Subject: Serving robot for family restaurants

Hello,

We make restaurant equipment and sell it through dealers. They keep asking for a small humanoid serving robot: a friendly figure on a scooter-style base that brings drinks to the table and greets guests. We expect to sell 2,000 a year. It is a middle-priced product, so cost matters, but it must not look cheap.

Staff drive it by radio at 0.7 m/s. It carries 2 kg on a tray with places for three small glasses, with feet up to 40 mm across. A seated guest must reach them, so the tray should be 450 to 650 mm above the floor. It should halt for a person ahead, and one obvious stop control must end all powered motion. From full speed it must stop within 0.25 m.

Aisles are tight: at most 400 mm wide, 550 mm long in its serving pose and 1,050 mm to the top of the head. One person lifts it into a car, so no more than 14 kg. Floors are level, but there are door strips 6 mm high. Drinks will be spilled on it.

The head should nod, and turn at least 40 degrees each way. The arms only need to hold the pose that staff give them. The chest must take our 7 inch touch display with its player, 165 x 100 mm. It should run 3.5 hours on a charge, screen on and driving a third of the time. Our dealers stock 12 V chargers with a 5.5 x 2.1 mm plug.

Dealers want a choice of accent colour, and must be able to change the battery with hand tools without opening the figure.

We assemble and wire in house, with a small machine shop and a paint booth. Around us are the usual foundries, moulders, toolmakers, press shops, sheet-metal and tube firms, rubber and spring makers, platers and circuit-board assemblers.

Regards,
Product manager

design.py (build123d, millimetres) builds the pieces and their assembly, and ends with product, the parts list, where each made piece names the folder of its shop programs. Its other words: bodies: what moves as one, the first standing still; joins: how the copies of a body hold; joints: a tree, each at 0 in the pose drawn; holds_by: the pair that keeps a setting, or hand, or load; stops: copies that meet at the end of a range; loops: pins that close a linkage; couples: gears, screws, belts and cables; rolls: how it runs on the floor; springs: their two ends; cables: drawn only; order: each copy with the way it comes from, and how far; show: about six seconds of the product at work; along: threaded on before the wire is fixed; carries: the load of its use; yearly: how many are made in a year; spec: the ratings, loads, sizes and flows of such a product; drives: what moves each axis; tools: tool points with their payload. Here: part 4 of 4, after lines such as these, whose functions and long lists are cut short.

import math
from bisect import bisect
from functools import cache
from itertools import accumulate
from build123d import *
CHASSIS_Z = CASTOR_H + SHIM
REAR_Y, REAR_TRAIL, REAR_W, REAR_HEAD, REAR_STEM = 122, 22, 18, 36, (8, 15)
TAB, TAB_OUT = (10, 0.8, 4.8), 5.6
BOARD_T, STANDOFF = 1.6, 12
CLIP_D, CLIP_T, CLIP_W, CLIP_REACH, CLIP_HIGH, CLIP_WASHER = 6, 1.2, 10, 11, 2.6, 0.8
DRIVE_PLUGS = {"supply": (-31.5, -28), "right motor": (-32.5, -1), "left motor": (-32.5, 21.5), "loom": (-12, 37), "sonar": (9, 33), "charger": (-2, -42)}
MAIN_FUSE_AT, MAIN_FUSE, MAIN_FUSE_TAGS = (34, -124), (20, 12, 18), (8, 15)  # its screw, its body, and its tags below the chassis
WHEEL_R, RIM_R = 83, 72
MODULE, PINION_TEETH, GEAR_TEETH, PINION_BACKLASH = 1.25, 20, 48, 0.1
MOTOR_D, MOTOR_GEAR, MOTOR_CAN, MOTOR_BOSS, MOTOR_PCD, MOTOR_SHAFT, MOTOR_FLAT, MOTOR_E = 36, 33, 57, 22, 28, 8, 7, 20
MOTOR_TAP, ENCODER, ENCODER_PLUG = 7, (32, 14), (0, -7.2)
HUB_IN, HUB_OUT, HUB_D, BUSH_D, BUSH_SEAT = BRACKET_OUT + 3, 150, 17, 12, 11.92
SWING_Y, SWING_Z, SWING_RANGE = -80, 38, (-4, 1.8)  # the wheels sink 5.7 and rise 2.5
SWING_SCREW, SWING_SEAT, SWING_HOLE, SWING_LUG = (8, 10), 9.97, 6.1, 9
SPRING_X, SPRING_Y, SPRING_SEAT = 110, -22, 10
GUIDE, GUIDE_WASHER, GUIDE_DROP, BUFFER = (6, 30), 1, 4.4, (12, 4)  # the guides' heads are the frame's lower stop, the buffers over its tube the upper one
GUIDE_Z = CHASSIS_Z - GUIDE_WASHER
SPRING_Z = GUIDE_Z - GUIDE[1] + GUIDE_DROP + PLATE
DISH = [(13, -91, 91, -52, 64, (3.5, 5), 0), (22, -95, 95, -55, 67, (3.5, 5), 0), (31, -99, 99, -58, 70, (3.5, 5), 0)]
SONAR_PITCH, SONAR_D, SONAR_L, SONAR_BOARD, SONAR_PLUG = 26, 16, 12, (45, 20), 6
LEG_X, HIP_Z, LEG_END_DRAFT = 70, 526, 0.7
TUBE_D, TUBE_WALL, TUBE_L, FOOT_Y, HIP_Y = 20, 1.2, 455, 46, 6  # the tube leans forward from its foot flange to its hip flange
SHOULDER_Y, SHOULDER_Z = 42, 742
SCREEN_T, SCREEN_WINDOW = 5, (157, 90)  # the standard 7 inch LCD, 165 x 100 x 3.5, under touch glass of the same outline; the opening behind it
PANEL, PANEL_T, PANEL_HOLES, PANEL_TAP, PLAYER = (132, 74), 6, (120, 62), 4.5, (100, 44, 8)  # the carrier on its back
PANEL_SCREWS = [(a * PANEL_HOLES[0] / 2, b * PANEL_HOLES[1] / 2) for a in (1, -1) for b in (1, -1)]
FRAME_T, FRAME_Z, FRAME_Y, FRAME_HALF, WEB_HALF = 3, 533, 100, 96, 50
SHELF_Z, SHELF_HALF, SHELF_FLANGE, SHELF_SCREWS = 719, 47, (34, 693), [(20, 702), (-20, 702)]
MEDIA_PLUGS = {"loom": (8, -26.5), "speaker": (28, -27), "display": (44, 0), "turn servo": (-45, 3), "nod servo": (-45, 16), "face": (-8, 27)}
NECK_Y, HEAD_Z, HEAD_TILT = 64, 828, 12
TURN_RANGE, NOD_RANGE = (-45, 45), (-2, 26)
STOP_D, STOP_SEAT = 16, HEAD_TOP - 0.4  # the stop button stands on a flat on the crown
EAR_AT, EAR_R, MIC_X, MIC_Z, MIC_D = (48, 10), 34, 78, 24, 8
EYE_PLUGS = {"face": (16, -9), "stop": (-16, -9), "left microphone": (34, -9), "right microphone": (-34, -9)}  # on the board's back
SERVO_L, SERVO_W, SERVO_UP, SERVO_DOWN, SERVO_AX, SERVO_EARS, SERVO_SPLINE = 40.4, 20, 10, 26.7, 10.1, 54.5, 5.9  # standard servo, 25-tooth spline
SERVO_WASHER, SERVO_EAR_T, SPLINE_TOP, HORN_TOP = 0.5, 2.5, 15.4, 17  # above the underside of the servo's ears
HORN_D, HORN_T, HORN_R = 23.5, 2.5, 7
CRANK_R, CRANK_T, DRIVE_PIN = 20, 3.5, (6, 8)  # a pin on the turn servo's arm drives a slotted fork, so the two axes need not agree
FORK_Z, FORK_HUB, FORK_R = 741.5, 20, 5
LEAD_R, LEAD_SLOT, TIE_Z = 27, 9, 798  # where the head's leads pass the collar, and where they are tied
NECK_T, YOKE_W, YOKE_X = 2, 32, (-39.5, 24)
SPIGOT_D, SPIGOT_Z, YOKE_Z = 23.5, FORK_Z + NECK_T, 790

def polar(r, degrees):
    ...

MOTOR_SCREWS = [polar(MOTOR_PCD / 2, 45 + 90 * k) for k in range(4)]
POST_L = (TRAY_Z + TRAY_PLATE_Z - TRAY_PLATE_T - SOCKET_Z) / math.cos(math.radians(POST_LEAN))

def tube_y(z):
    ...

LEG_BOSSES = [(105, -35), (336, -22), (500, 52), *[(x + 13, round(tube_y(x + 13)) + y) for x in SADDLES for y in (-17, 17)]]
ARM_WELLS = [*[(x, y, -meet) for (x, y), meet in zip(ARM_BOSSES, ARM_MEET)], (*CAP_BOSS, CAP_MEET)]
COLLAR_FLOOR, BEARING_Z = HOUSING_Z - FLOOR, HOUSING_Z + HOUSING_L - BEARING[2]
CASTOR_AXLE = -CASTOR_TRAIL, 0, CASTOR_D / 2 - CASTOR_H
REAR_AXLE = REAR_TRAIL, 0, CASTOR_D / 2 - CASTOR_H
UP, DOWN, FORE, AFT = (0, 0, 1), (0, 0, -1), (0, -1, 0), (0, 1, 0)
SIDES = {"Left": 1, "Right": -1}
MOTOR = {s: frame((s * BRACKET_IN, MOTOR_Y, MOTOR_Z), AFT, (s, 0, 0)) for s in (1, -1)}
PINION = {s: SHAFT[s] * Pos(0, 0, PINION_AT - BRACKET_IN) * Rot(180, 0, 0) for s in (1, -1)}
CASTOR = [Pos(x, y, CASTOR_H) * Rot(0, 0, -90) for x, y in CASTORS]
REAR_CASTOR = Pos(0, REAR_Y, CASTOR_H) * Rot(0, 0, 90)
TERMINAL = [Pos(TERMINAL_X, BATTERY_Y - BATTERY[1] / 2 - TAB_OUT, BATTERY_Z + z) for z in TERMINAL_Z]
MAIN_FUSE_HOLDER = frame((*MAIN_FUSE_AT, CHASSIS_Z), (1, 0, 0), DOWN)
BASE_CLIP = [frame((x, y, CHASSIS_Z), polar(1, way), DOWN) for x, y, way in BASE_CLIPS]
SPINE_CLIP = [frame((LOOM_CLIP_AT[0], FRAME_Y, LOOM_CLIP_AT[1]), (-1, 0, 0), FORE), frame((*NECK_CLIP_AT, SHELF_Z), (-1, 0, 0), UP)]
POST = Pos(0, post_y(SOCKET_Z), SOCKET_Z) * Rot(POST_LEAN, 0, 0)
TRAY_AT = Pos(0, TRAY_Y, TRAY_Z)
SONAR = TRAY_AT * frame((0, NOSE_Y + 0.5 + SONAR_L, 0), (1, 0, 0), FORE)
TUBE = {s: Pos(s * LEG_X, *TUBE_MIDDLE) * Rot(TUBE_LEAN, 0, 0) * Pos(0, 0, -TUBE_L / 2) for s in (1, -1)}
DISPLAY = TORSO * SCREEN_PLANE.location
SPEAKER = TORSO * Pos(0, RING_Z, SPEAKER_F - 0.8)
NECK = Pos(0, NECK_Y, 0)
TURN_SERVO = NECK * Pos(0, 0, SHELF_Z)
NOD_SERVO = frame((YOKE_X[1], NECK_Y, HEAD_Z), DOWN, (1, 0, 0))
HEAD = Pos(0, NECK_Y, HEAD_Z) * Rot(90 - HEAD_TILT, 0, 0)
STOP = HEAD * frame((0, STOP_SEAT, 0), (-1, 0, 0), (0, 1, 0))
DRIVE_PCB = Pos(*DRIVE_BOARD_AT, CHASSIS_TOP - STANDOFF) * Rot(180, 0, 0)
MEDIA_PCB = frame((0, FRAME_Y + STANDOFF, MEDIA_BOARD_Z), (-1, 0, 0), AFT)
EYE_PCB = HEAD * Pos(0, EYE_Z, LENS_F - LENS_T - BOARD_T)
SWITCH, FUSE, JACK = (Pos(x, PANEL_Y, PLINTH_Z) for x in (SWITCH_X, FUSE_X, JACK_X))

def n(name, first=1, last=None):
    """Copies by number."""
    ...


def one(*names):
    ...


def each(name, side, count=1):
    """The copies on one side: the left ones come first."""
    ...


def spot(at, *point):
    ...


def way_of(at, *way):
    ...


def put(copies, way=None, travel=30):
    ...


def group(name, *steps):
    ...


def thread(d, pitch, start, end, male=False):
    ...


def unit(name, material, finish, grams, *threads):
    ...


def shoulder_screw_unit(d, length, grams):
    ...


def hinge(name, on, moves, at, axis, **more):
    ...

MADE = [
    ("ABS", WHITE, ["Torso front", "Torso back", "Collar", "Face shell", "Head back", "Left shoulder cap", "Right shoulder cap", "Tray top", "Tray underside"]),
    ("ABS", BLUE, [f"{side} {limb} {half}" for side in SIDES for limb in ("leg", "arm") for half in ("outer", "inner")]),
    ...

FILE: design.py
STANDARD = {  # machine screws that have no lock nut are bought with a nylon locking patch
    "TAPPING 2.9x9.5": ["Gear screw", "Tray screw", "Tray plate screw", "Speaker screw", "Arm screw", "Face screw", "Eye screw", "Head screw", "Lid screw"],
    "TAPPING 3.5x13": ["Leg screw", "Chest screw", "Collar screw"],
    "TAPPING 3.5x16": ["Cover screw"],
    "TAPPING 4.2x16": ["Shoulder screw"],
    "ISO7380 M5x10": ["Front castor screw", "Foot screw"],
    "ISO7380 M5x8": ["Socket screw", "Hanger screw", "Hip screw"],
    "ISO7380 M4x12": ["Spine clip screw"],
    "ISO7380 M4x10": ["Shelf screw"],
    "ISO7380 M4x8": ["Pan screw", "Cradle screw", "Back screw", "Base clip screw", "Main fuse screw"],
    "ISO7380 M3x12": ["Drive pin screw"],
    "ISO7380 M3x8": ["Motor screw", "Housing screw", "Spigot screw", "Yoke screw"],
    "ISO7045 M3x8": ["Drive board screw", "Media board screw"],
    "ISO7045 M3x6": ["Screen screw", "Servo screw"],
    "ISO7045 M3x5": ["Spline screw", "Horn screw"],
    "ISO4026 M4x5": ["Set screw"],
    "ISO4762 M6x12": ["Cross bolt"],
    "ISO10511 M3": ["Pivot nut"],
    "ISO10511 M4": ["Spine clip nut", "Shoulder nut"],
    "ISO7040 M6": ["Axle nut", "Swing nut"],
    "ISO7089 M3": ["Servo washer"],
    "ISO7089 M4": ["Clip washer"],
    "STANDOFF M3x12": ["Base standoff", "Spine standoff"],
    "CLINCH M4": ["Clinch nut"],
    "STUD M4x12": ["Shoulder stud"],
    "FOOT 12x4": ["Swing buffer"],
    "ORING 20x3": ["Friction ring"],
    "BEARING 6804": ["Neck bearing outer", "Neck bearing inner"],
    "BEARING 6803": ["Lower bearing outer", "Lower bearing inner"],
}
GEAR_MOTOR, SERVO = "planetary gear motor 36 mm, 12 V, 200 rpm, 0.9 N m, Hall encoder", "hobby servo standard 55 g, metal gears, 1 N m"
SWIVEL, STOP_BUTTON = "swivel castor, top plate 60 x 60, 50 x 20 rubber, 40 kg", "emergency stop button 16 mm, 30 mm head, twist release, 1 NC"
STEM_CASTOR = "swivel castor, stem or bolt hole 50 x 18, M8 x 15, 40 kg"
ROCKER, FUSE_HOLDER, DC_SOCKET = "round rocker switch, hole 20, on-off, 10 A 250 V", "sealed panel fuse holder 5 x 20, M12, IP67, with fuse 2 A", "charging socket 5.5 x 2.1 with M12 panel nut and rubber cap, 24 V 2 A"
RANGER = "ultrasonic range sensor module 45 x 20, 5 V 15 mA"
PANEL_THREAD = thread(12, 1, (0, 0, 0), (0, 0, 4.3))
UNITS = {
    "Gearbox": unit(GEAR_MOTOR, "steel and zinc", "steel", 151.8, *[thread(3, 0.5, (x, y, 0), (x, y, -MOTOR_TAP)) for x, y in MOTOR_SCREWS]),
    "Motor": unit(GEAR_MOTOR, "zinc steel", "grey zinc steel", 227),
    "Motor shaft": unit(GEAR_MOTOR, "steel C45", "steel", 11),
    "Castor plate": unit(SWIVEL, "zinc steel", "zinc steel", 86),
    "Castor fork": unit(SWIVEL, "zinc steel", "zinc steel", 93),
    "Castor wheel": unit(SWIVEL, "rubber", "black rubber", 33),
    "Rear castor head": unit(STEM_CASTOR, "zinc steel", "zinc steel", 34, thread(REAR_STEM[0], 1.25, (0, 0, 0), (0, 0, REAR_STEM[1]), True)),
    "Rear castor fork": unit(STEM_CASTOR, "zinc steel", "zinc steel", 57),
    "Rear castor wheel": unit(STEM_CASTOR, "rubber", "black rubber", 32),
    "Rear castor washer": unit("large or penny washer ISO7093 M8, 24 x 2, zinc steel", "mild steel", "zinc steel", 6.2),
    "Rear castor nut": unit("serrated flange nut M8, class 8, zinc plated, DIN 6923", "steel, class 8", "zinc steel", 7.9, thread(8, 1.25, (0, 0, 0), (0, 0, 8))),
    "Swing bush": unit("flanged plain bush 8 x 10 x 7.5, flange 15, plastic", "filled pa6 with solid lubricant", "dark grey plastic", 0.45),
    "Swing screw": shoulder_screw_unit(*SWING_SCREW, 11.4),
    "Guide washer": unit("large or penny washer ISO7093 M5, 15 x 1, zinc steel", "mild steel", "zinc steel", 1.2),
    "Spring guide": shoulder_screw_unit(*GUIDE, 10.4),
    "Post pin": unit("grooved pin 3 x 5, round head, steel, ISO 8746", "steel", "zinc steel", 0.45),
    "Cross bolt nut": unit("hexagon weld nut M6, DIN 929", "mild steel S235", "zinc steel", 3, thread(6, 1, (0, 0, 0), (0, 0, 5))),
    "Main fuse holder": unit("blade fuse holder with cap and mounting lug, 4.8 mm tabs, with fuse 10 A", "pa6", "black plastic", 12),
    "Wheel bush": unit("flanged plain bush 10 x 12 x 10, flange 18, plastic", "filled pa6 with solid lubricant", "dark grey plastic", 0.7),
    "Pivot bush": unit("flanged plain bush 4 x 5.5 x 4, flange 9.5, plastic", "filled pa6 with solid lubricant", "dark grey plastic", 0.1),
    "Pivot screw": unit("shoulder screw 4 x 6, M3, 12.9", "alloy steel 12.9", "blackened steel", 1.7, thread(3, 0.5, (0, 0, 0), (0, 0, -7), True)),
    "Battery": unit("sealed lead-acid battery 12 V 7 Ah, 151 x 65 x 94, 4.8 mm tabs", "lead in ABS", "black plastic", 2100),
    "Terminal boot": unit("insulating boot for a 4.8 mm battery tab", "rubber", "black rubber", 1.5),
    "Foam pad": unit("self-adhesive foam pad 20 x 70 x 6", "foam", "black foam", 1),
    "Cradle pad": unit("self-adhesive foam pad 30 x 50 x 3", "foam", "black foam", 0.5),
    "Screen tape": unit("self-adhesive closed-cell foam tape 3 x 1.5", "foam", "black foam", 0.4),
    "Main switch": unit(ROCKER, "pa6", "black plastic", 4.1),
    "Switch rocker": unit(ROCKER, "pc", "black plastic", 1.6),
    "Switch cap": unit("splash cap for a round rocker, 23 mm bezel, silicone", "silicone", "clear", 0.8),
    "Fuse holder": unit(FUSE_HOLDER, "pa6", "black plastic", 7, thread(12, 1, (0, 0, 0), (0, 0, -12), True)),
    "Fuse holder nut": unit(FUSE_HOLDER, "brass, nickel-plated", "nickel", 2, PANEL_THREAD),
    "Charging socket": unit(DC_SOCKET, "pa6, glass-filled", "black plastic", 2.4, thread(12, 1, (0, 0, 0), (0, 0, -14), True)),
    "Charging socket nut": unit(DC_SOCKET, "brass, nickel-plated", "nickel", 2, PANEL_THREAD),
    "Charging socket cap": unit(DC_SOCKET, "rubber", "black rubber", 0.4),
    "Stop button": unit(STOP_BUTTON, "pa6", "black plastic", 5, thread(STOP_D, 1, (0, 0, -0.5), (0, 0, -9.5), True)),
    "Stop button head": unit(STOP_BUTTON, "pa6", "red plastic", 6),
    "Stop button nut": unit(STOP_BUTTON, "pa6", "grey plastic", 1.5, thread(STOP_D, 1, (0, 0, -6), (0, 0, -2))),
    "Stop button contacts": unit(STOP_BUTTON, "pa6", "grey plastic", 5),
    "Range sensor": unit(RANGER, "FR4 and aluminium", "aluminium", 9),
    "Range sensor mesh": unit(RANGER, "pa6", "black plastic", 0.1),
    "Display": unit("7 inch touch display 165 x 100 with media player module, 5 V 4 W", "glass", "#0a0a0c plastic", 260, *[thread(3, 0.5, (x, y, -SCREEN_T - PANEL_T), (x, y, PANEL_TAP - SCREEN_T - PANEL_T)) for x, y in PANEL_SCREWS]),
    "Speaker": unit("loudspeaker, 66 mm square frame, 4 ohm, 5 W", "zinc steel", "black", 138),
    "Microphone": unit("electret microphone in a sleeve, 8 x 5, 2 V", "aluminium", "black", 0.5),
    "Servo": unit(SERVO, "pa6, glass-filled", "black plastic", 53.8),
    "Servo output": unit(SERVO, "brass", "brass", 1.2, thread(3, 0.5, (0, 0, SPLINE_TOP), (0, 0, SPLINE_TOP - 4.8))),
    "Turn horn": unit("servo arm, 25-tooth spline, aluminium, M3 at 20", "aluminium 6061-T6", "aluminium", 2.4, thread(3, 0.5, (-CRANK_R, 0, HORN_TOP), (-CRANK_R, 0, HORN_TOP - CRANK_T))),
    "Drive pin": unit("aluminium round spacer M3 x 8, plain, outside 6", "aluminium 6061-T6", "aluminium", 0.45),
    "Nod horn": unit("disc horn, 25-tooth spline, aluminium, four M3", "aluminium 6061-T6", "aluminium", 3, *[thread(3, 0.5, (*polar(HORN_R, a), HORN_TOP), (*polar(HORN_R, a), HORN_TOP - HORN_T)) for a in range(0, 360, 90)]),
    "Axle washer": unit("large washer 6.4 x 18 x 1.6, ISO 7093", "zinc steel", "zinc steel", 2.8),
    "Chassis grommet": unit("slit rubber grommet for a 16 mm hole, 16 x 12, 5 mm panel", "rubber", "black rubber", 1.3),
    "Frame grommet": unit("slit rubber grommet for a 16 mm hole, 16 x 12, 3 mm panel", "rubber", "black rubber", 1.1),
    "Cable clip": {**unit("nylon P-clip 6 mm, 10 wide, M4, black", "pa6", "black plastic", 0.65), "flexible": True},
    "Cable tie": {**unit("cable tie 2.5 x 160, nylon, 80 N", "pa6", "black plastic", 0.4), "flexible": True},
}


def wheel_body(s):
    return [*(c for name in ("Wheel", "Tyre", "Wheel gear", "Hub cap") for c in each(name, s)), *each("Gear screw", s, 3), *each("Wheel bush", s, 2)]


def arm_shells(side):
    return one(f"{side} arm outer", f"{side} shoulder cap", f"{side} arm inner")


def motor_steps(s):
    out = (s, 0, 0)
    return [
        put(each("Swing bush", s), (-s, 0, 0), 10),
        {"put": each("Gearbox", s) + each("Motor", s) + each("Motor shaft", s), "path": [[-s * (MOTOR_E + 4), 0, 0], [0, 50, 0]]},
        put(each("Motor screw", s, 4), out, 12), put(each("Pinion", s), out, 40), put(each("Set screw", s), way_of(PINION[s], 1, 0, 0), 10),
    ]


def pivot_steps(s):
    return [put(each("Swing screw", s), (s, 0, 0)), put(each("Swing nut", s), (-s, 0, 0), 12), put(each("Guide washer", s), (-s, 0, 0), 20), put(each("Drive spring", s), (-s, 0, 0), 20), put(each("Spring guide", s), DOWN, 45)]


def wheel_steps(side, s):
    out, inward, name = (s, 0, 0), (-s, 0, 0), side.lower()
    inner, outer = each("Wheel bush", s, 2)
    return [
        group(f"{name} wheel", put(each("Wheel", s)), put(each("Tyre", s), out), put(each("Wheel gear", s), inward), put(each("Gear screw", s, 3), inward, 20), put([inner], inward, 15), put([outer], out, 20)),
        put([f"@{name} wheel"], out, 40), put(each("Axle washer", s), out, 15), put(each("Axle nut", s), out, 15),
    ]


def leg_steps(side, s):
    foot, hip = each("Leg flange", s, 2)
    return [
        group(f"{side.lower()} leg", put(each("Leg tube", s)), put([foot], way_of(TUBE[s], 0, 0, -1), 10), put([hip], way_of(TUBE[s], 0, 0, 1), 10),
              put(one(f"{side} leg outer"), (s, 0, 0), 50), put(one(f"{side} leg inner"), (-s, 0, 0), 50), put(each("Leg screw", s, len(LEG_BOSSES)), (-s, 0, 0), 75)),
        put([f"@{side.lower()} leg"], UP, 110),
    ]


def arm_steps(side, s):
    out, inward = (s, 0, 0), (-s, 0, 0)
    outer, cap, inner = arm_shells(side)
    return [
        group(f"{side.lower()} arm", put([outer]), put([cap], out, 70), put([inner], inward, 55), put(each("Arm screw", s, len(ARM_WELLS)), inward, 60), put(each("Friction ring", s), inward, 10)),
        group(f"{side.lower()} shoulder", put(one(f"{side} shoulder bracket")), put(each("Shoulder stud", s, 2), FORE, 15),
              put([f"@{side.lower()} arm"], out), put(each("Shoulder disc", s), inward, 10), put(each("Shoulder screw", s), inward, 25)),
        put([f"@{side.lower()} shoulder"], FORE, 20), put(each("Shoulder nut", s, 2), AFT, 10),
    ]


ALONG_POST, BEHIND_POST, SCREEN_BACK = way_of(POST, 0, 0, 1), way_of(POST, 0, 1, 0), way_of(DISPLAY, 0, 0, -1)
LOOKING, NAPE = way_of(HEAD, 0, 0, 1), way_of(HEAD, 0, 0, -1)
OFF_CROWN, INTO_CROWN = way_of(HEAD, 0, 1, 0), way_of(HEAD, 0, -1, 0)
LEFT, RIGHT = (1, 0, 0), (-1, 0, 0)
ORDER = [
    put(one("Chassis")),
    put(n("Base standoff", 1, 4), UP, 15),
    put(n("Castor shim", 1, 2), DOWN, 10),
    *[put(n("Castor plate", k) + n("Castor fork", k) + n("Castor wheel", k), DOWN) for k in (1, 2)],
    put(n("Front castor screw", 1, 8), DOWN, 12),
    put(one("Rear castor washer"), DOWN, 10),
    put(one("Rear castor head", "Rear castor fork", "Rear castor wheel"), DOWN, 20),
    put(one("Rear castor nut"), UP, 20),
    put(one("Main fuse holder") + n("Swing buffer", 1, 2) + n("Swing hanger", 1, 2), DOWN),
    put(one("Main fuse screw") + n("Hanger screw", 1, 4), DOWN, 12),
    group("socket", put(one("Post socket")), put(one("Socket flange"), ALONG_POST, 40), put(one("Cross bolt nut", "Post pin"), BEHIND_POST, 10)),
    put(["@socket"], ALONG_POST, 45),
    put(n("Socket screw", 1, 4), UP, 12),
    group("swing frame", put(one("Cross tube")), *[put(copies, (s, 0, 0), 10) for side, s in SIDES.items() for copies in (one(f"{side} drive bracket"), each("Axle", s))]),
    group("drive", put(["@swing frame"]), *motor_steps(1), *motor_steps(-1)),
    put(["@drive"], DOWN, 100),
    *pivot_steps(1), *pivot_steps(-1),
    *[step for side, s in SIDES.items() for step in wheel_steps(side, s)],
    group("cover", put(one("Base cover")), put(one("Main switch", "Switch rocker"), UP), put(one("Fuse holder", "Charging socket"), UP, 40), put(one("Fuse holder nut", "Charging socket nut"), DOWN, 45),
          put(one("Charging socket cap", "Switch cap", "Post boot"), UP, 10)),
    put(["@cover"], UP, 120),
    put(n("Cover screw", 1, 6), DOWN, 20),
    *[step for side, s in SIDES.items() for step in leg_steps(side, s)],
    put(n("Foot screw", 1, 8), DOWN, 12),
    put(one("Chassis grommet"), DOWN, 15),
    put(one("Drive board"), DOWN, 65),
    put(n("Drive board screw", 1, 4), DOWN, 12),
    put(n("Cable clip", 1, 6), DOWN, 55),
    put(n("Clip washer", 1, 6), DOWN, 10),
    put(n("Base clip screw", 1, 6), DOWN, 12),
    group("frame", put(one("Torso frame")), put(n("Clinch nut", 1, 4), FORE, 5), put(n("Spine standoff", 1, 4), FORE, 15)),
    put(["@frame"], UP),
    put(n("Hip screw", 1, 8), UP, 12),
    put(one("Frame grommet"), UP, 10),
    put(one("Media board"), AFT, 10),
    put(n("Media board screw", 1, 4), AFT, 12),
    put(n("Cable clip", 7), FORE, 15),
    put(n("Clip washer", 7), FORE, 10),
    put(n("Spine clip screw", 1), FORE, 15),
    put(n("Spine clip nut", 1), AFT, 10),
    *[step for side, s in SIDES.items() for step in arm_steps(side, s)],
    group("screen", put(one("Display")), put(one("Screen tape"), SCREEN_BACK, 20)),
    group("chest", put(one("Torso front")), put(["@screen"], FORE, 40), put(n("Screen bar", 1, 2), AFT, 100), put(n("Screen screw", 1, 4), SCREEN_BACK, 10),
          put(one("Speaker grille"), AFT, 120), put(one("Speaker"), AFT, 110), put(n("Speaker screw", 1, 4), AFT, 15)),
    put(["@chest"], FORE, 330),
    put(n("Chest screw", 1, 4), AFT, 20),
    group("crown", put(one("Crown")), put(one("Stop button", "Stop button head"), OFF_CROWN, 15), put(one("Stop button nut"), INTO_CROWN, 15), put(one("Stop button contacts"), INTO_CROWN, 10)),
    group("face", put(one("Face shell")), put(one("Eye lenses"), NAPE, 75), put(one("Eye board"), NAPE, 45), put(n("Eye screw", 1, 2), NAPE, 15), put(["@crown"], NAPE, 55), put(n("Microphone", 1, 2), NAPE, 10)),
    group("bracket", put(one("Head bracket")), put(one("Pivot bush"), LEFT, 10)),
    group("shelf", put(one("Neck shelf")), put(n("Clinch nut", 5, 6), FORE, 5), put(one("Servo", "Servo output"), UP, 45), put(n("Servo washer", 1, 4), UP, 15), put(n("Servo screw", 1, 4), UP, 15),
          put(one("Turn horn"), UP, 10), put(n("Spline screw", 2) + one("Drive pin"), UP, 10), put(one("Drive pin screw"), UP, 15),
          put(n("Cable clip", 8), UP, 15), put(n("Clip washer", 8), UP, 10), put(n("Spine clip screw", 2), UP, 15), put(n("Spine clip nut", 2), DOWN, 10)),
    # Both bearings are pressed home by their inner rings before anything is built on the spigot.
    group("bearings", put(one("Neck spigot")), put(one("Neck bearing outer", "Neck bearing inner"), DOWN, 45), put(one("Bearing housing"), DOWN, 45), put(one("Lower bearing outer", "Lower bearing inner"), DOWN, 15)),
    group("head", put(["@bearings"]), put(one("Neck yoke"), UP, 10), put(n("Yoke screw", 1, 2), UP, 12), put(n("Servo", 2) + n("Servo output", 2), LEFT),
          put(n("Servo washer", 5, 8), LEFT, 15), put(n("Servo screw", 5, 8), LEFT, 15),
          put(one("Nod horn"), LEFT, 10), put(["@bracket"], NAPE, 60), put(one("Spline screw") + n("Horn screw", 1, 2), LEFT, 10), put(one("Pivot screw"), RIGHT, 18), put(one("Pivot nut"), LEFT, 8),
          put(["@face"], LOOKING, 90), put(n("Face screw", 1, 4), NAPE, 15), {"put": one("Cable tie"), "in_place": "tied"}, put(one("Head back"), NAPE, 80), put(n("Head screw", 1, 4), NAPE, 85),
          put(one("Collar"), DOWN, 70), put(n("Housing screw", 1, 3), DOWN, 12), put(one("Bearing spacer"), DOWN, 15), put(one("Neck fork"), DOWN, 30), put(n("Spigot screw", 1, 2), DOWN, 15),
          put(["@shelf"], DOWN, 40), put(n("Collar screw", 1, 4), DOWN, 20)),
    put(["@head"], UP, 90),
    put(n("Shelf screw", 1, 2), AFT, 15),
    put(one("Torso back"), AFT, 120),
    put(n("Back screw", 1, 4), AFT, 70),
    group("tray", put(one("Post")), put(one("Tray plate"), UP, 10), put(one("Tray top"), UP), put(n("Tray plate screw", 1, 4), DOWN, 15), put(one("Range sensor") + n("Range sensor mesh", 1, 2), DOWN),
          {"put": one("Tray underside"), "path": [[0, 0, -10.5], way_of(POST, 0, 0, -POST_L - 10)]}, put(n("Tray screw", 1, 4), DOWN, 50)),
    {"put": ["@tray"], "path": [way_of(POST, 0, 0, 110), [0, -150, 0]]},
    put(one("Cross bolt"), way_of(POST, 0, -1, 0), 42),
    put(one("Base pan"), DOWN, 75),
    put(n("Pan screw", 1, 6), DOWN, 55),
    group("battery", put(one("Battery")), put(n("Foam pad", 1, 2), UP, 10), put(n("Terminal boot", 1, 2), LEFT, 20)),  # it is connected outside the hatch
    put(["@battery"], DOWN, 95),
    group("cradle", put(one("Battery cradle")), *[put(each("Cradle pad", s), (-s, 0, 0), 10) for s in (1, -1)]),
    put(["@cradle"], DOWN, 75),
    put(n("Cradle screw", 1, 4), DOWN, 55),
    put(one("Battery lid"), DOWN),
    put(n("Lid screw", 1, 4), DOWN, 12),
    *[put(each("Hub cap", s), (s, 0, 0), 20) for s in (1, -1)],
]


def lead(d, colour, start, *between, end):
    """A cable from one terminal to another. start and end: (body, point, the way out of the terminal); between: points on the base, or (body, point)."""
    stops = [start[:2], *[p if isinstance(p[0], str) else ("base", p) for p in between], end[:2]]
    points = [Vector(p) for _, p in stops]
    ways = [Vector(start[2]), *[(b - a).normalized() for a, b in zip(points, points[2:])], -Vector(end[2])]
    return {"d": d, "finish": f"{colour} plastic", "through": [[body, list(p), list(w)] for (body, _), p, w in zip(stops, points, ways)]}


def servo_lead(start, *between, end):
    """Three cores side by side."""
    def beside(stop, k):
        body, point, *way = stop if isinstance(stop[0], str) else ("base", stop)
        return body, tuple(Vector(point) + Vector(1.1, 0, 1.1) * k), *way

    return [lead(1.1, colour, *(beside(stop, k) for stop in (start, *between)), end=beside(end, k)) for k, colour in ((-1, "brown"), (0, "red"), (1, "orange"))]


def plug(board, plugs, name, shift=(0, 0), body="base", high=BOARD_T + 9):
    x, y = plugs[name]
    return body, spot(board, x + shift[0], y + shift[1], high), way_of(board, 0, 0, math.copysign(1, high))


def tag(at, point, way=DOWN, body="base"):
    return body, spot(at, *point), way_of(at, *way)


def drive_plug(name, pole=0):
    return plug(DRIVE_PCB, DRIVE_PLUGS, name, (0, 2 * pole), high=BOARD_T + 12 if pole else BOARD_T + 9)


def media_plug(name, pole=0):
    return plug(MEDIA_PCB, MEDIA_PLUGS, name, (1.25 * pole, 0))


def eye_plug(name, pole):
    return plug(EYE_PCB, EYE_PLUGS, name, (pole, 0), "head", -4.5)


def terminal(k):
    return tag(TERMINAL[k], (TAB[0], 0, 0), LEFT)


def motor_plug(s):
    return tag(MOTOR[s], (*ENCODER_PLUG, -MOTOR_GEAR - MOTOR_CAN - ENCODER[1] - 4.5), body="swing frame")


def fuse_tag(k):
    return tag(MAIN_FUSE_HOLDER, (-MAIN_FUSE[0] - 14, 0, MAIN_FUSE_TAGS[k]), RIGHT)


def on_head(*point):
    return "head", spot(HEAD, *point)


def in_clip(at, across=0, up=0, way=1):
    """Both ends of a cable's way through a clip."""
    return [spot(at, across - CLIP_REACH, way * y, CLIP_T + CLIP_D / 2 + up) for y in (-CLIP_W / 2, CLIP_W / 2)]


def up_the_neck(y, x=0):
    """From the shelf's clip, with a belly for the neck's turn, through the collar's slot to the tie on the yoke, y behind the neck's axis."""
    return [(29 + x, NECK_Y + 7, SHELF_Z + 4 - y), (33 + x, NECK_Y - 3, SHELF_Z + 5 - y), (31 + x, NECK_Y - 9 + y, SHELF_Z + 13),
            *[("neck", (r + x, NECK_Y + y, z)) for r, z in ((LEAD_R, COLLAR_FLOOR - 2), (LEAD_R, BEARING_Z), (YOKE_X[1] + 1.7, TIE_Z - 3), (YOKE_X[1] + 1.7, TIE_Z + 2))]]


def charger_lead(colour, start, *between, lie, pin):
    """Round the front of the rear castor's well to the drive board; lie is its place in the clip."""
    across, up = lie
    return lead(1.5, colour, start, *between, (-42, 88 - across, 62 - up), (-22, 75 - across, 66 - up), *in_clip(REAR_CLIP, across, up, -1), (24, 76 - across, 64 - up), (48, 87 - across, 48 - up),
                (70, 104 - across, 40 - up), (86 + pin, 130, 39), end=plug(DRIVE_PCB, DRIVE_PLUGS, "charger", (pin, 0)))


def over_motor(x):
    """In the chassis's slot, clear of the swing frame at its upper stop."""
    return [(x, -2, CHASSIS_Z - 1.5), (x, 12, CHASSIS_Z + 2.5), (x, 28, CHASSIS_Z + 2.5), (x, 41, CHASSIS_Z - 2.5)]


POLES = {1: "red", -1: "black"}
LEFT_CLIP, RIGHT_CLIP, SWITCH_CLIP, REAR_CLIP, MOTOR_CLIP, FRONT_CLIP = BASE_CLIP
LOOM_CLIP, NECK_CLIP = SPINE_CLIP
# Supply rails, and the cable to each load; all hidden
# 12 V, 10 A: battery, main fuse, main switch, drive board (1.25 mm2, push-on ends in insulating boots). A diode on the board blows the fuse if the battery is reversed.
#   Both battery leads lie in a loop ahead of it, long enough to connect it outside the hatch.
#   A transistor at the board's inlet cuts every load off below 11 V, until the battery has come back to 11.9 V.
# Charging, 14.4 V, 1 A: socket, a diode on the drive board that keeps the socket dead, the 2 A panel fuse, the switch's battery side (0.33 mm2).
#   The socket's third contact tells the controller not to drive while a plug is in.
# The drive board's ground is tied to the chassis at one plated screw hole.
# 12 V, 4 A for the motors: each has a relay on the drive board, whose coil is in series with the stop button. When it drops, it takes the motor off its bridge and shorts it.
#   The controller reads the stop loop, and closes the relays again only on a start command; an encoder that answers a test pulse before that shows a welded contact.
#   Left and right motor: one DRV8871 bridge each, limited to 2 A, which brakes by shorting; six leads in a sleeve, two of 0.33 mm2 for the motor and four for its encoder.
# 5 V, 0.3 A and 3.3 V, 50 mA: regulators on the drive board, for its controller, the radio, the encoders and the range sensor (four cores down the post).
# 12 V behind a fuse of 4 A, the stop loop and a serial line: six cores with Micro-Fit plugs, up the left leg's tube to the media board.
#   The stop button also shuts the servos' converter down.
# 5 V, 5 A: a converter on the media board for the two servos alone (three cores each, their own potentiometers inside).
# 5 V, 3 A: a second converter there, for the display and its player (seven cores) and the amplifier (two leads to the speaker).
# Eye lamps and both microphones' amplifiers: a feed of three cores and a return through the neck to the eye board, and two leads from there to each ear.
#   Stop button: its live core lies in the feed's sleeve and the core to the relays in the return's, so that a chafed sleeve can't bridge it; two leads go on from the eye board.
CABLES = [
    lead(2.4, "red", terminal(0), spot(TERMINAL[0], 24, 0, 0), (-14, -111.5, 30), (9, -112, 30), (19, -114, 31), (23, -121, 34), (19, -128, 37), (9, -130, 38), (-17, -129, 37), (-27, -127, 42), (-28, -125, 52),
         (-18, -124, 57), end=fuse_tag(1)),
    lead(2.4, "red", fuse_tag(0), (-24, -124, 65), (-56, -122, 66), (-80, -114, 65), (-97, -100, 62), (-101, -85, 61), (-101, -60, 61), (-100, -38, 63), *in_clip(RIGHT_CLIP, way=-1), *over_motor(-96), (-102, 62, 66),
         *in_clip(SWITCH_CLIP, way=-1), (-112, 101, 62), (-115, 104, 51), (-111, 110.5, 43), (-102.5, 116, 46.5), (-100, 116.5, 58), end=tag(SWITCH, (0, -3.5, -22))),
    lead(2.4, "red", tag(SWITCH, (0, 3.5, -22)), (-98, 124, 54), (-86, 120, 44), (-64, 102, 50), (-42, 84, 60), (-22, 72.5, 66), *in_clip(REAR_CLIP, 1.6, way=-1), (24, 73, 62), (46, 88, 42), (56, 106, 33), (57.5, 122, 35),
         end=drive_plug("supply", -1)),
    lead(2.4, "black", terminal(1), spot(TERMINAL[1], 20, 0, 0), (-37, -110.6, 73.5), (-31, -110.6, 65), (-29, -110.6, 48), (-18, -110.6, 38), (18, -110.6, 39), (32, -111, 48), (38, -112.5, 62), *in_clip(FRONT_CLIP, 1.5, way=-1), (80, -112, 64),
         (97, -100, 59), (101, -85, 58), (101, -60, 58), (99.5, -38, 61), *in_clip(LEFT_CLIP, 1.5), *over_motor(94.5), (96, 49, 58), (92, 62, 37), (80, 100, 33), (65, 122, 34), end=drive_plug("supply", 1)),
    lead(1.5, "red", tag(FUSE, (0, -3.5, -32)), (-82, 115, 54), (-95, 115.5, 59), end=tag(SWITCH, (0, -3.5, -22))),
    charger_lead("red", tag(FUSE, (0, 3, -32)), (-68, 120, 54), (-56, 104, 56), lie=(-0.1, 1.9), pin=3.75),
    *[charger_lead(colour, tag(JACK, (0, y, -18.5)), (-52, 115 + y, 67 - y / 2), (-50, 102, 64 - lie[1]), lie=lie, pin=pin)
      for colour, y, lie, pin in (("orange", 0, (-1.6, 0.8), -3.75), ("black", -4, (-0.1, -1.9), -1.25), ("white", 4, (-1.6, -0.8), 1.25))],
    lead(3, "grey", motor_plug(1), ("swing frame", (4, 30, 42)), (2, 44, 46), (12, 53, 57), (24, 52, 66), *in_clip(MOTOR_CLIP, 1.5), (50.5, 52, 60), (53, 55, 45), (54.5, 61, 37), (56, 71, 36.5), (56.5, 77.5, 44), end=drive_plug("left motor")),
    lead(3, "grey", motor_plug(-1), ("swing frame", (-3, 31, 57)), (2, 43, 62), (16, 48.5, 66), *in_clip(MOTOR_CLIP, -1.5), (55, 50, 61), (61, 57, 43), (60, 88, 36), end=drive_plug("right motor")),
    lead(3, "grey", tag(SONAR, (0, SONAR_PLUG, -BOARD_T - 5)), *[spot(POST, *p) for p in ((0, 2, POST_L - 4), (1, 3, POST_L - 35), (7.5, -2, 40), (7.5, -2, 20), (7.5, -2, -2))], (11, -156, 32), (20, -154, 30), (28, -148, 38), (31, -136, 45),
         (33, -121, 57), (41, -112, 66), *in_clip(FRONT_CLIP, -1.4, way=-1), (80, -110, 67), (97, -99, 63), (101.5, -85, 62), (101.5, -60, 62), (101, -38, 64), *in_clip(LEFT_CLIP, -1.4), *over_motor(97.5), (102, 48, 58), (108, 49, 43), (106, 56, 35), (101, 64, 36), (98, 68, 44),
         end=drive_plug("sonar")),

    lead(4.5, "black", drive_plug("loom"), (80, 67, 42), (91, 78, 36), (106, 79, 32), (114, 65, 30), (105, 50, 30), (88, 48, 32), (74, 47.5, 42), (LEG_X, FOOT_Y + 1, 57), (LEG_X, FOOT_Y + 1, 70),
         *[(LEG_X, tube_y(z) + 1, z) for z in (90, 120, FRAME_Z - 20, FRAME_Z + 6)], (66, 20, 555), (50, 54, 548), (33, 83, 546),
         *in_clip(LOOM_CLIP, way=-1), (21, 91, 587), (5, 96, 596), (0, 116, 599), (-4, 134, 617), end=media_plug("loom")),
    *[lead(1.4, "yellow", eye_plug("stop", p), on_head(p - 11, 38, 12 + 5 * p), end=tag(STOP, (4.4, 6.65 * p, -34), DOWN, "head")) for p in POLES],
    lead(4, "grey", media_plug("display"), (-52, 136, 660), (-63, 120, 660), (-62, 80, 664), (-36, 16, 688), end=tag(DISPLAY, (-24, 0, -SCREEN_T - PANEL_T - PLAYER[2]))),
    *[lead(1.4, colour, media_plug("speaker", p), (-25 - p, 132, 620), (-12 - p, 114, 600), (-8 - p, 88, 592), (-3 * p, 10, 562), (-3 * p, -28, 558), end=tag(SPEAKER, (-3 * p, -29, -20.25), (0, -1, 0))) for p, colour in POLES.items()],
    *servo_lead(media_plug("turn servo"), (51, 133, 661), (59, 118, 662), (56, 82, 672), (30, NECK_Y, 695), end=tag(TURN_SERVO, (SERVO_AX, 0, 4 - SERVO_DOWN), LEFT)),
    *servo_lead(media_plug("nod servo"), (44, 134, 684), (38, 130, 704), (27, 114, 719), *in_clip(NECK_CLIP, 0, -1.2), *up_the_neck(1.8), ("neck", (27, NECK_Y + 11, 805)), ("neck", (23, NECK_Y + 20, 805)),
                ("neck", (10, NECK_Y + 17, 802)), ("neck", (2, NECK_Y + 5, 804)), end=tag(NOD_SERVO, (SERVO_AX, 0, 4 - SERVO_DOWN), LEFT, "neck")),
    *[lead(2, colour, media_plug("face", p), (10 + p, 134, 694), (19 + p, 127, 711), (23 + p, 110, 723), *in_clip(NECK_CLIP, -p, 1), *up_the_neck(-2 + p),
           ("neck", (26.5, NECK_Y - 11, 805 + p)), on_head(24 + p, -24, 27), on_head(18 + p, 2, 30), on_head(16 + p, 20, 21), end=eye_plug("face", p)) for p, colour in POLES.items()],
    *[lead(1, colour, eye_plug(f"{side.lower()} microphone", p), on_head(s * 42, 28 + p, 14), on_head(s * 60, MIC_Z + p, 1), end=tag(HEAD, (s * (MIC_X - 5), MIC_Z + 1.1 * p, 0), (-s, 0, 0), "head"))
      for side, s in SIDES.items() for p, colour in POLES.items()],
]

product = {
    "name": "Humanoid serving robot on a scooter base",
    "yearly": 2000,
    "pieces": {
        **{name: {"folder": name.lower().replace(" ", "_"), "material": material, "finish": finish} for material, finish, names in MADE for name in names},
        **{name: {"bought": size} for size, names in STANDARD.items() for name in names},
        **UNITS,
    },
    "bodies": {
        "base": one("Chassis"),
        **{f"{side.lower()} wheel": wheel_body(s) for side, s in SIDES.items()},
        **{f"{side.lower()} pinion": each("Motor shaft", s) + each("Pinion", s) + each("Set screw", s) for side, s in SIDES.items()},
        **{f"castor {part} {k}": n(f"Castor {part}", k) for part in ("fork", "wheel") for k in (1, 2)},
        "swing frame": one("Left drive bracket", "Right drive bracket", "Cross tube") + [c for name in ("Axle", "Swing bush", "Gearbox", "Motor", "Axle washer", "Axle nut") for c in n(name, 1, 2)] + n("Motor screw", 1, 8),
        **{f"rear castor {part}": one(f"Rear castor {part}") for part in ("fork", "wheel")},
        **{f"{side.lower()} arm": arm_shells(side) + each("Arm screw", s, len(ARM_WELLS)) + each("Friction ring", s) + each("Shoulder disc", s) + each("Shoulder screw", s) for side, s in SIDES.items()},
        "neck": one("Neck spigot", "Neck bearing inner", "Lower bearing inner", "Bearing spacer", "Neck fork", "Neck yoke", "Pivot screw", "Pivot nut", "Cable tie") + n("Servo", 2)
        + n("Servo washer", 5, 8) + n("Servo screw", 5, 8) + n("Spigot screw", 1, 2) + n("Yoke screw", 1, 2),
        "turn crank": one("Servo output", "Turn horn", "Drive pin", "Drive pin screw") + n("Spline screw", 2),
        "head": one("Head bracket", "Pivot bush", "Spline screw", "Face shell", "Head back", "Crown", "Eye lenses", "Eye board", "Nod horn", "Stop button", "Stop button nut", "Stop button contacts") + n("Servo output", 2)
        + n("Horn screw", 1, 2) + n("Face screw", 1, 4) + n("Eye screw", 1, 2) + n("Head screw", 1, 4) + n("Microphone", 1, 2),
        "stop head": one("Stop button head"),
        "rocker": one("Switch rocker"),
    },
    "joins": [
        [*one("Post socket", "Socket flange"), "weld"],
        [*one("Cross bolt nut", "Post socket"), "weld"],
        [*one("Post pin", "Post socket"), "press"],
        [*one("Charging socket cap", "Charging socket"), "press"],
        [*one("Post", "Tray plate"), "weld"],
        *[[flange, *each("Leg tube", s), "weld"] for s in (1, -1) for flange in each("Leg flange", s, 2)],
        *[[c, "Chassis-1", "press"] for c in n("Base standoff", 1, 4)],
        *[[c, "Torso frame-1", "press"] for c in n("Spine standoff", 1, 4) + n("Clinch nut", 1, 4)],
        *[[c, "Neck shelf-1", "press"] for c in n("Clinch nut", 5, 6)],
        *[[c, f"{side} shoulder bracket-1", "press"] for side, s in SIDES.items() for c in each("Shoulder stud", s, 2)],
        *[[c, f"{side} drive bracket-1", "weld"] for side, s in SIDES.items() for c in one("Cross tube") + each("Axle", s)],  # TIG, in a jig that holds the pivots in line
        *[[*each("Swing bush", s), f"{side} drive bracket-1", "press"] for side, s in SIDES.items()],
        *[[c, "Chassis-1", "glue"] for c in n("Swing buffer", 1, 2)],
        *[[c, *each("Wheel", s), "press"] for s in (1, -1) for c in each("Wheel bush", s, 2)],
        *[[c, *each("Wheel", s), "snap"] for s in (1, -1) for c in each("Tyre", s) + each("Hub cap", s)],  # the tyre is stretched over the lugs and stays tight on the rim
        *[[c, "Battery-1", "glue"] for c in n("Foam pad", 1, 2)],
        *[[c, "Battery cradle-1", "glue"] for c in n("Cradle pad", 1, 2)],
        [*one("Screen tape", "Display"), "glue"],
        [*one("Cable tie", "Neck yoke"), "tie"],
        *[[c, "Battery-1", "press"] for c in n("Terminal boot", 1, 2)],
        [*one("Post boot", "Base cover"), "press"],
        [*one("Switch cap", "Main switch"), "press"],
        [*one("Main switch", "Base cover"), "snap"],
        [*one("Neck bearing inner", "Neck spigot"), "press"],
        [*one("Lower bearing inner", "Neck spigot"), "press"],
        [*one("Pivot bush", "Head bracket"), "press"],
        *[[c, "Face shell-1", "glue"] for c in one("Crown") + n("Microphone", 1, 2)],
    ],
    "joints": [
        hinge("swing frame", "base", "swing frame", (0, SWING_Y, SWING_Z), LEFT, range=list(SWING_RANGE), lifted=True),
        *[hinge(f"{side.lower()} wheel", "swing frame", f"{side.lower()} wheel", (s * HUB_OUT, 0, WHEEL_R), LEFT) for side, s in SIDES.items()],
        *[hinge(f"{side.lower()} pinion", "swing frame", f"{side.lower()} pinion", MOTOR[s].position, LEFT) for side, s in SIDES.items()],
        *[hinge(f"castor swivel {k}", "base", f"castor fork {k}", at.position, UP) for k, at in enumerate(CASTOR, 1)],
        *[hinge(f"castor wheel {k}", f"castor fork {k}", f"castor wheel {k}", spot(at, *CASTOR_AXLE), LEFT) for k, at in enumerate(CASTOR, 1)],
        hinge("rear castor swivel", "base", "rear castor fork", REAR_CASTOR.position, UP),
        hinge("rear castor wheel", "rear castor fork", "rear castor wheel", spot(REAR_CASTOR, *REAR_AXLE), LEFT),
        *[hinge(f"{side.lower()} shoulder", "base", f"{side.lower()} arm", (s * FRAME_HALF, SHOULDER_Y, SHOULDER_Z), RIGHT, holds_by=each("Friction ring", s) + one(f"{side} shoulder bracket")) for side, s in SIDES.items()],
        hinge("neck turn", "base", "neck", (0, NECK_Y, SPIGOT_Z), UP, range=list(TURN_RANGE)),
        hinge("turn crank", "base", "turn crank", spot(TURN_SERVO, 0, 0, SERVO_UP), UP),
        hinge("head nod", "neck", "head", HEAD.position, LEFT, range=list(NOD_RANGE)),
        {"name": "stop", "type": "slide", "on": "head", "moves": "stop head", "at": spot(STOP, 0, 0, 27), "axis": list(INTO_CROWN), "range": [0, 4], "holds_by": one("Stop button head", "Stop button")},
        hinge("main switch", "base", "rocker", SWITCH.position, RIGHT, range=[0, 20], holds_by=one("Switch rocker", "Main switch")),
    ],
    "loops": [{"between": ["neck", "turn crank"], "type": "slot", "at": spot(NECK, -CRANK_R, 0, FORK_Z + NECK_T / 2), "axis": list(UP), "along": list(LEFT)}],
    "stops": [{"joint": "swing frame", "at": at, "between": one(*pair)} for at, pair in zip(SWING_RANGE, (("Left drive bracket", "Spring guide"), ("Cross tube", "Swing buffer")))],
    "springs": [{"copy": f"Drive spring-{k}", "from": ["base", [x, SPRING_Y, GUIDE_Z]], "to": ["swing frame", [x, SPRING_Y, SPRING_Z]]} for k, x in ((1, SPRING_X), (2, -SPRING_X))],
    "couples": [{"follows": f"{side.lower()} pinion", "drive": f"{side.lower()} wheel", "ratio": -GEAR_TEETH / PINION_TEETH, "between": each("Pinion", s) + each("Wheel gear", s)} for side, s in SIDES.items()],
    "rolls": {"along": list(FORE), "wheels": [*([f"{side.lower()} wheel", *each("Tyre", s)] for side, s in SIDES.items()), *([f"castor wheel {k}", f"Castor wheel-{k}"] for k in (1, 2)),
                                              ["rear castor wheel", "Rear castor wheel-1"]]},
    "drives": [
        # 0.9 N m and 200 rpm through 20:48. The bridges limit the current to 2 A; the shaft's bearing allows 1.5 N m at the wheel for long.
        *[{"joint": f"{side.lower()} wheel", "by": each("Gearbox", s) + each("Motor shaft", s), "rated": 1.5, "peak": 2, "speed": 480, "brake": False} for side, s in SIDES.items()],
        *[{"joint": joint, "by": n("Servo", k) + n("Servo output", k), "rated": 0.28, "peak": 0.83, "speed": 180, "brake": False} for k, joint in ((1, "neck turn"), (2, "head nod"))],
    ],
    "tools": [{"on": "Tray top-1", "at": spot(TRAY_AT, 0, 0, DISH[0][0]), "payload_kg": 2}],
    "carries": [{"on": one("Tray top"), "newtons": 20}],
    "order": ORDER,
    "cables": CABLES,
    "show": [
        {"light": True, "seconds": 0.3},
        {"move": {"roll": 450}, "seconds": 2},
        {"move": {"neck turn": 40, "head nod": 10}, "seconds": 0.8},
        {"move": {"neck turn": -40}, "seconds": 1.2},
        {"move": {"neck turn": 0, "head nod": 24, "left shoulder": 70, "right shoulder": 35}, "seconds": 1.2},
        {"move": {"head nod": 0, "left shoulder": 0, "right shoulder": 0, "roll": 250}, "seconds": 1.2},
    ],
    "spec": {"grams": 10600, "volts": 12, "watts": 14, "run_hours": 3.5},
}
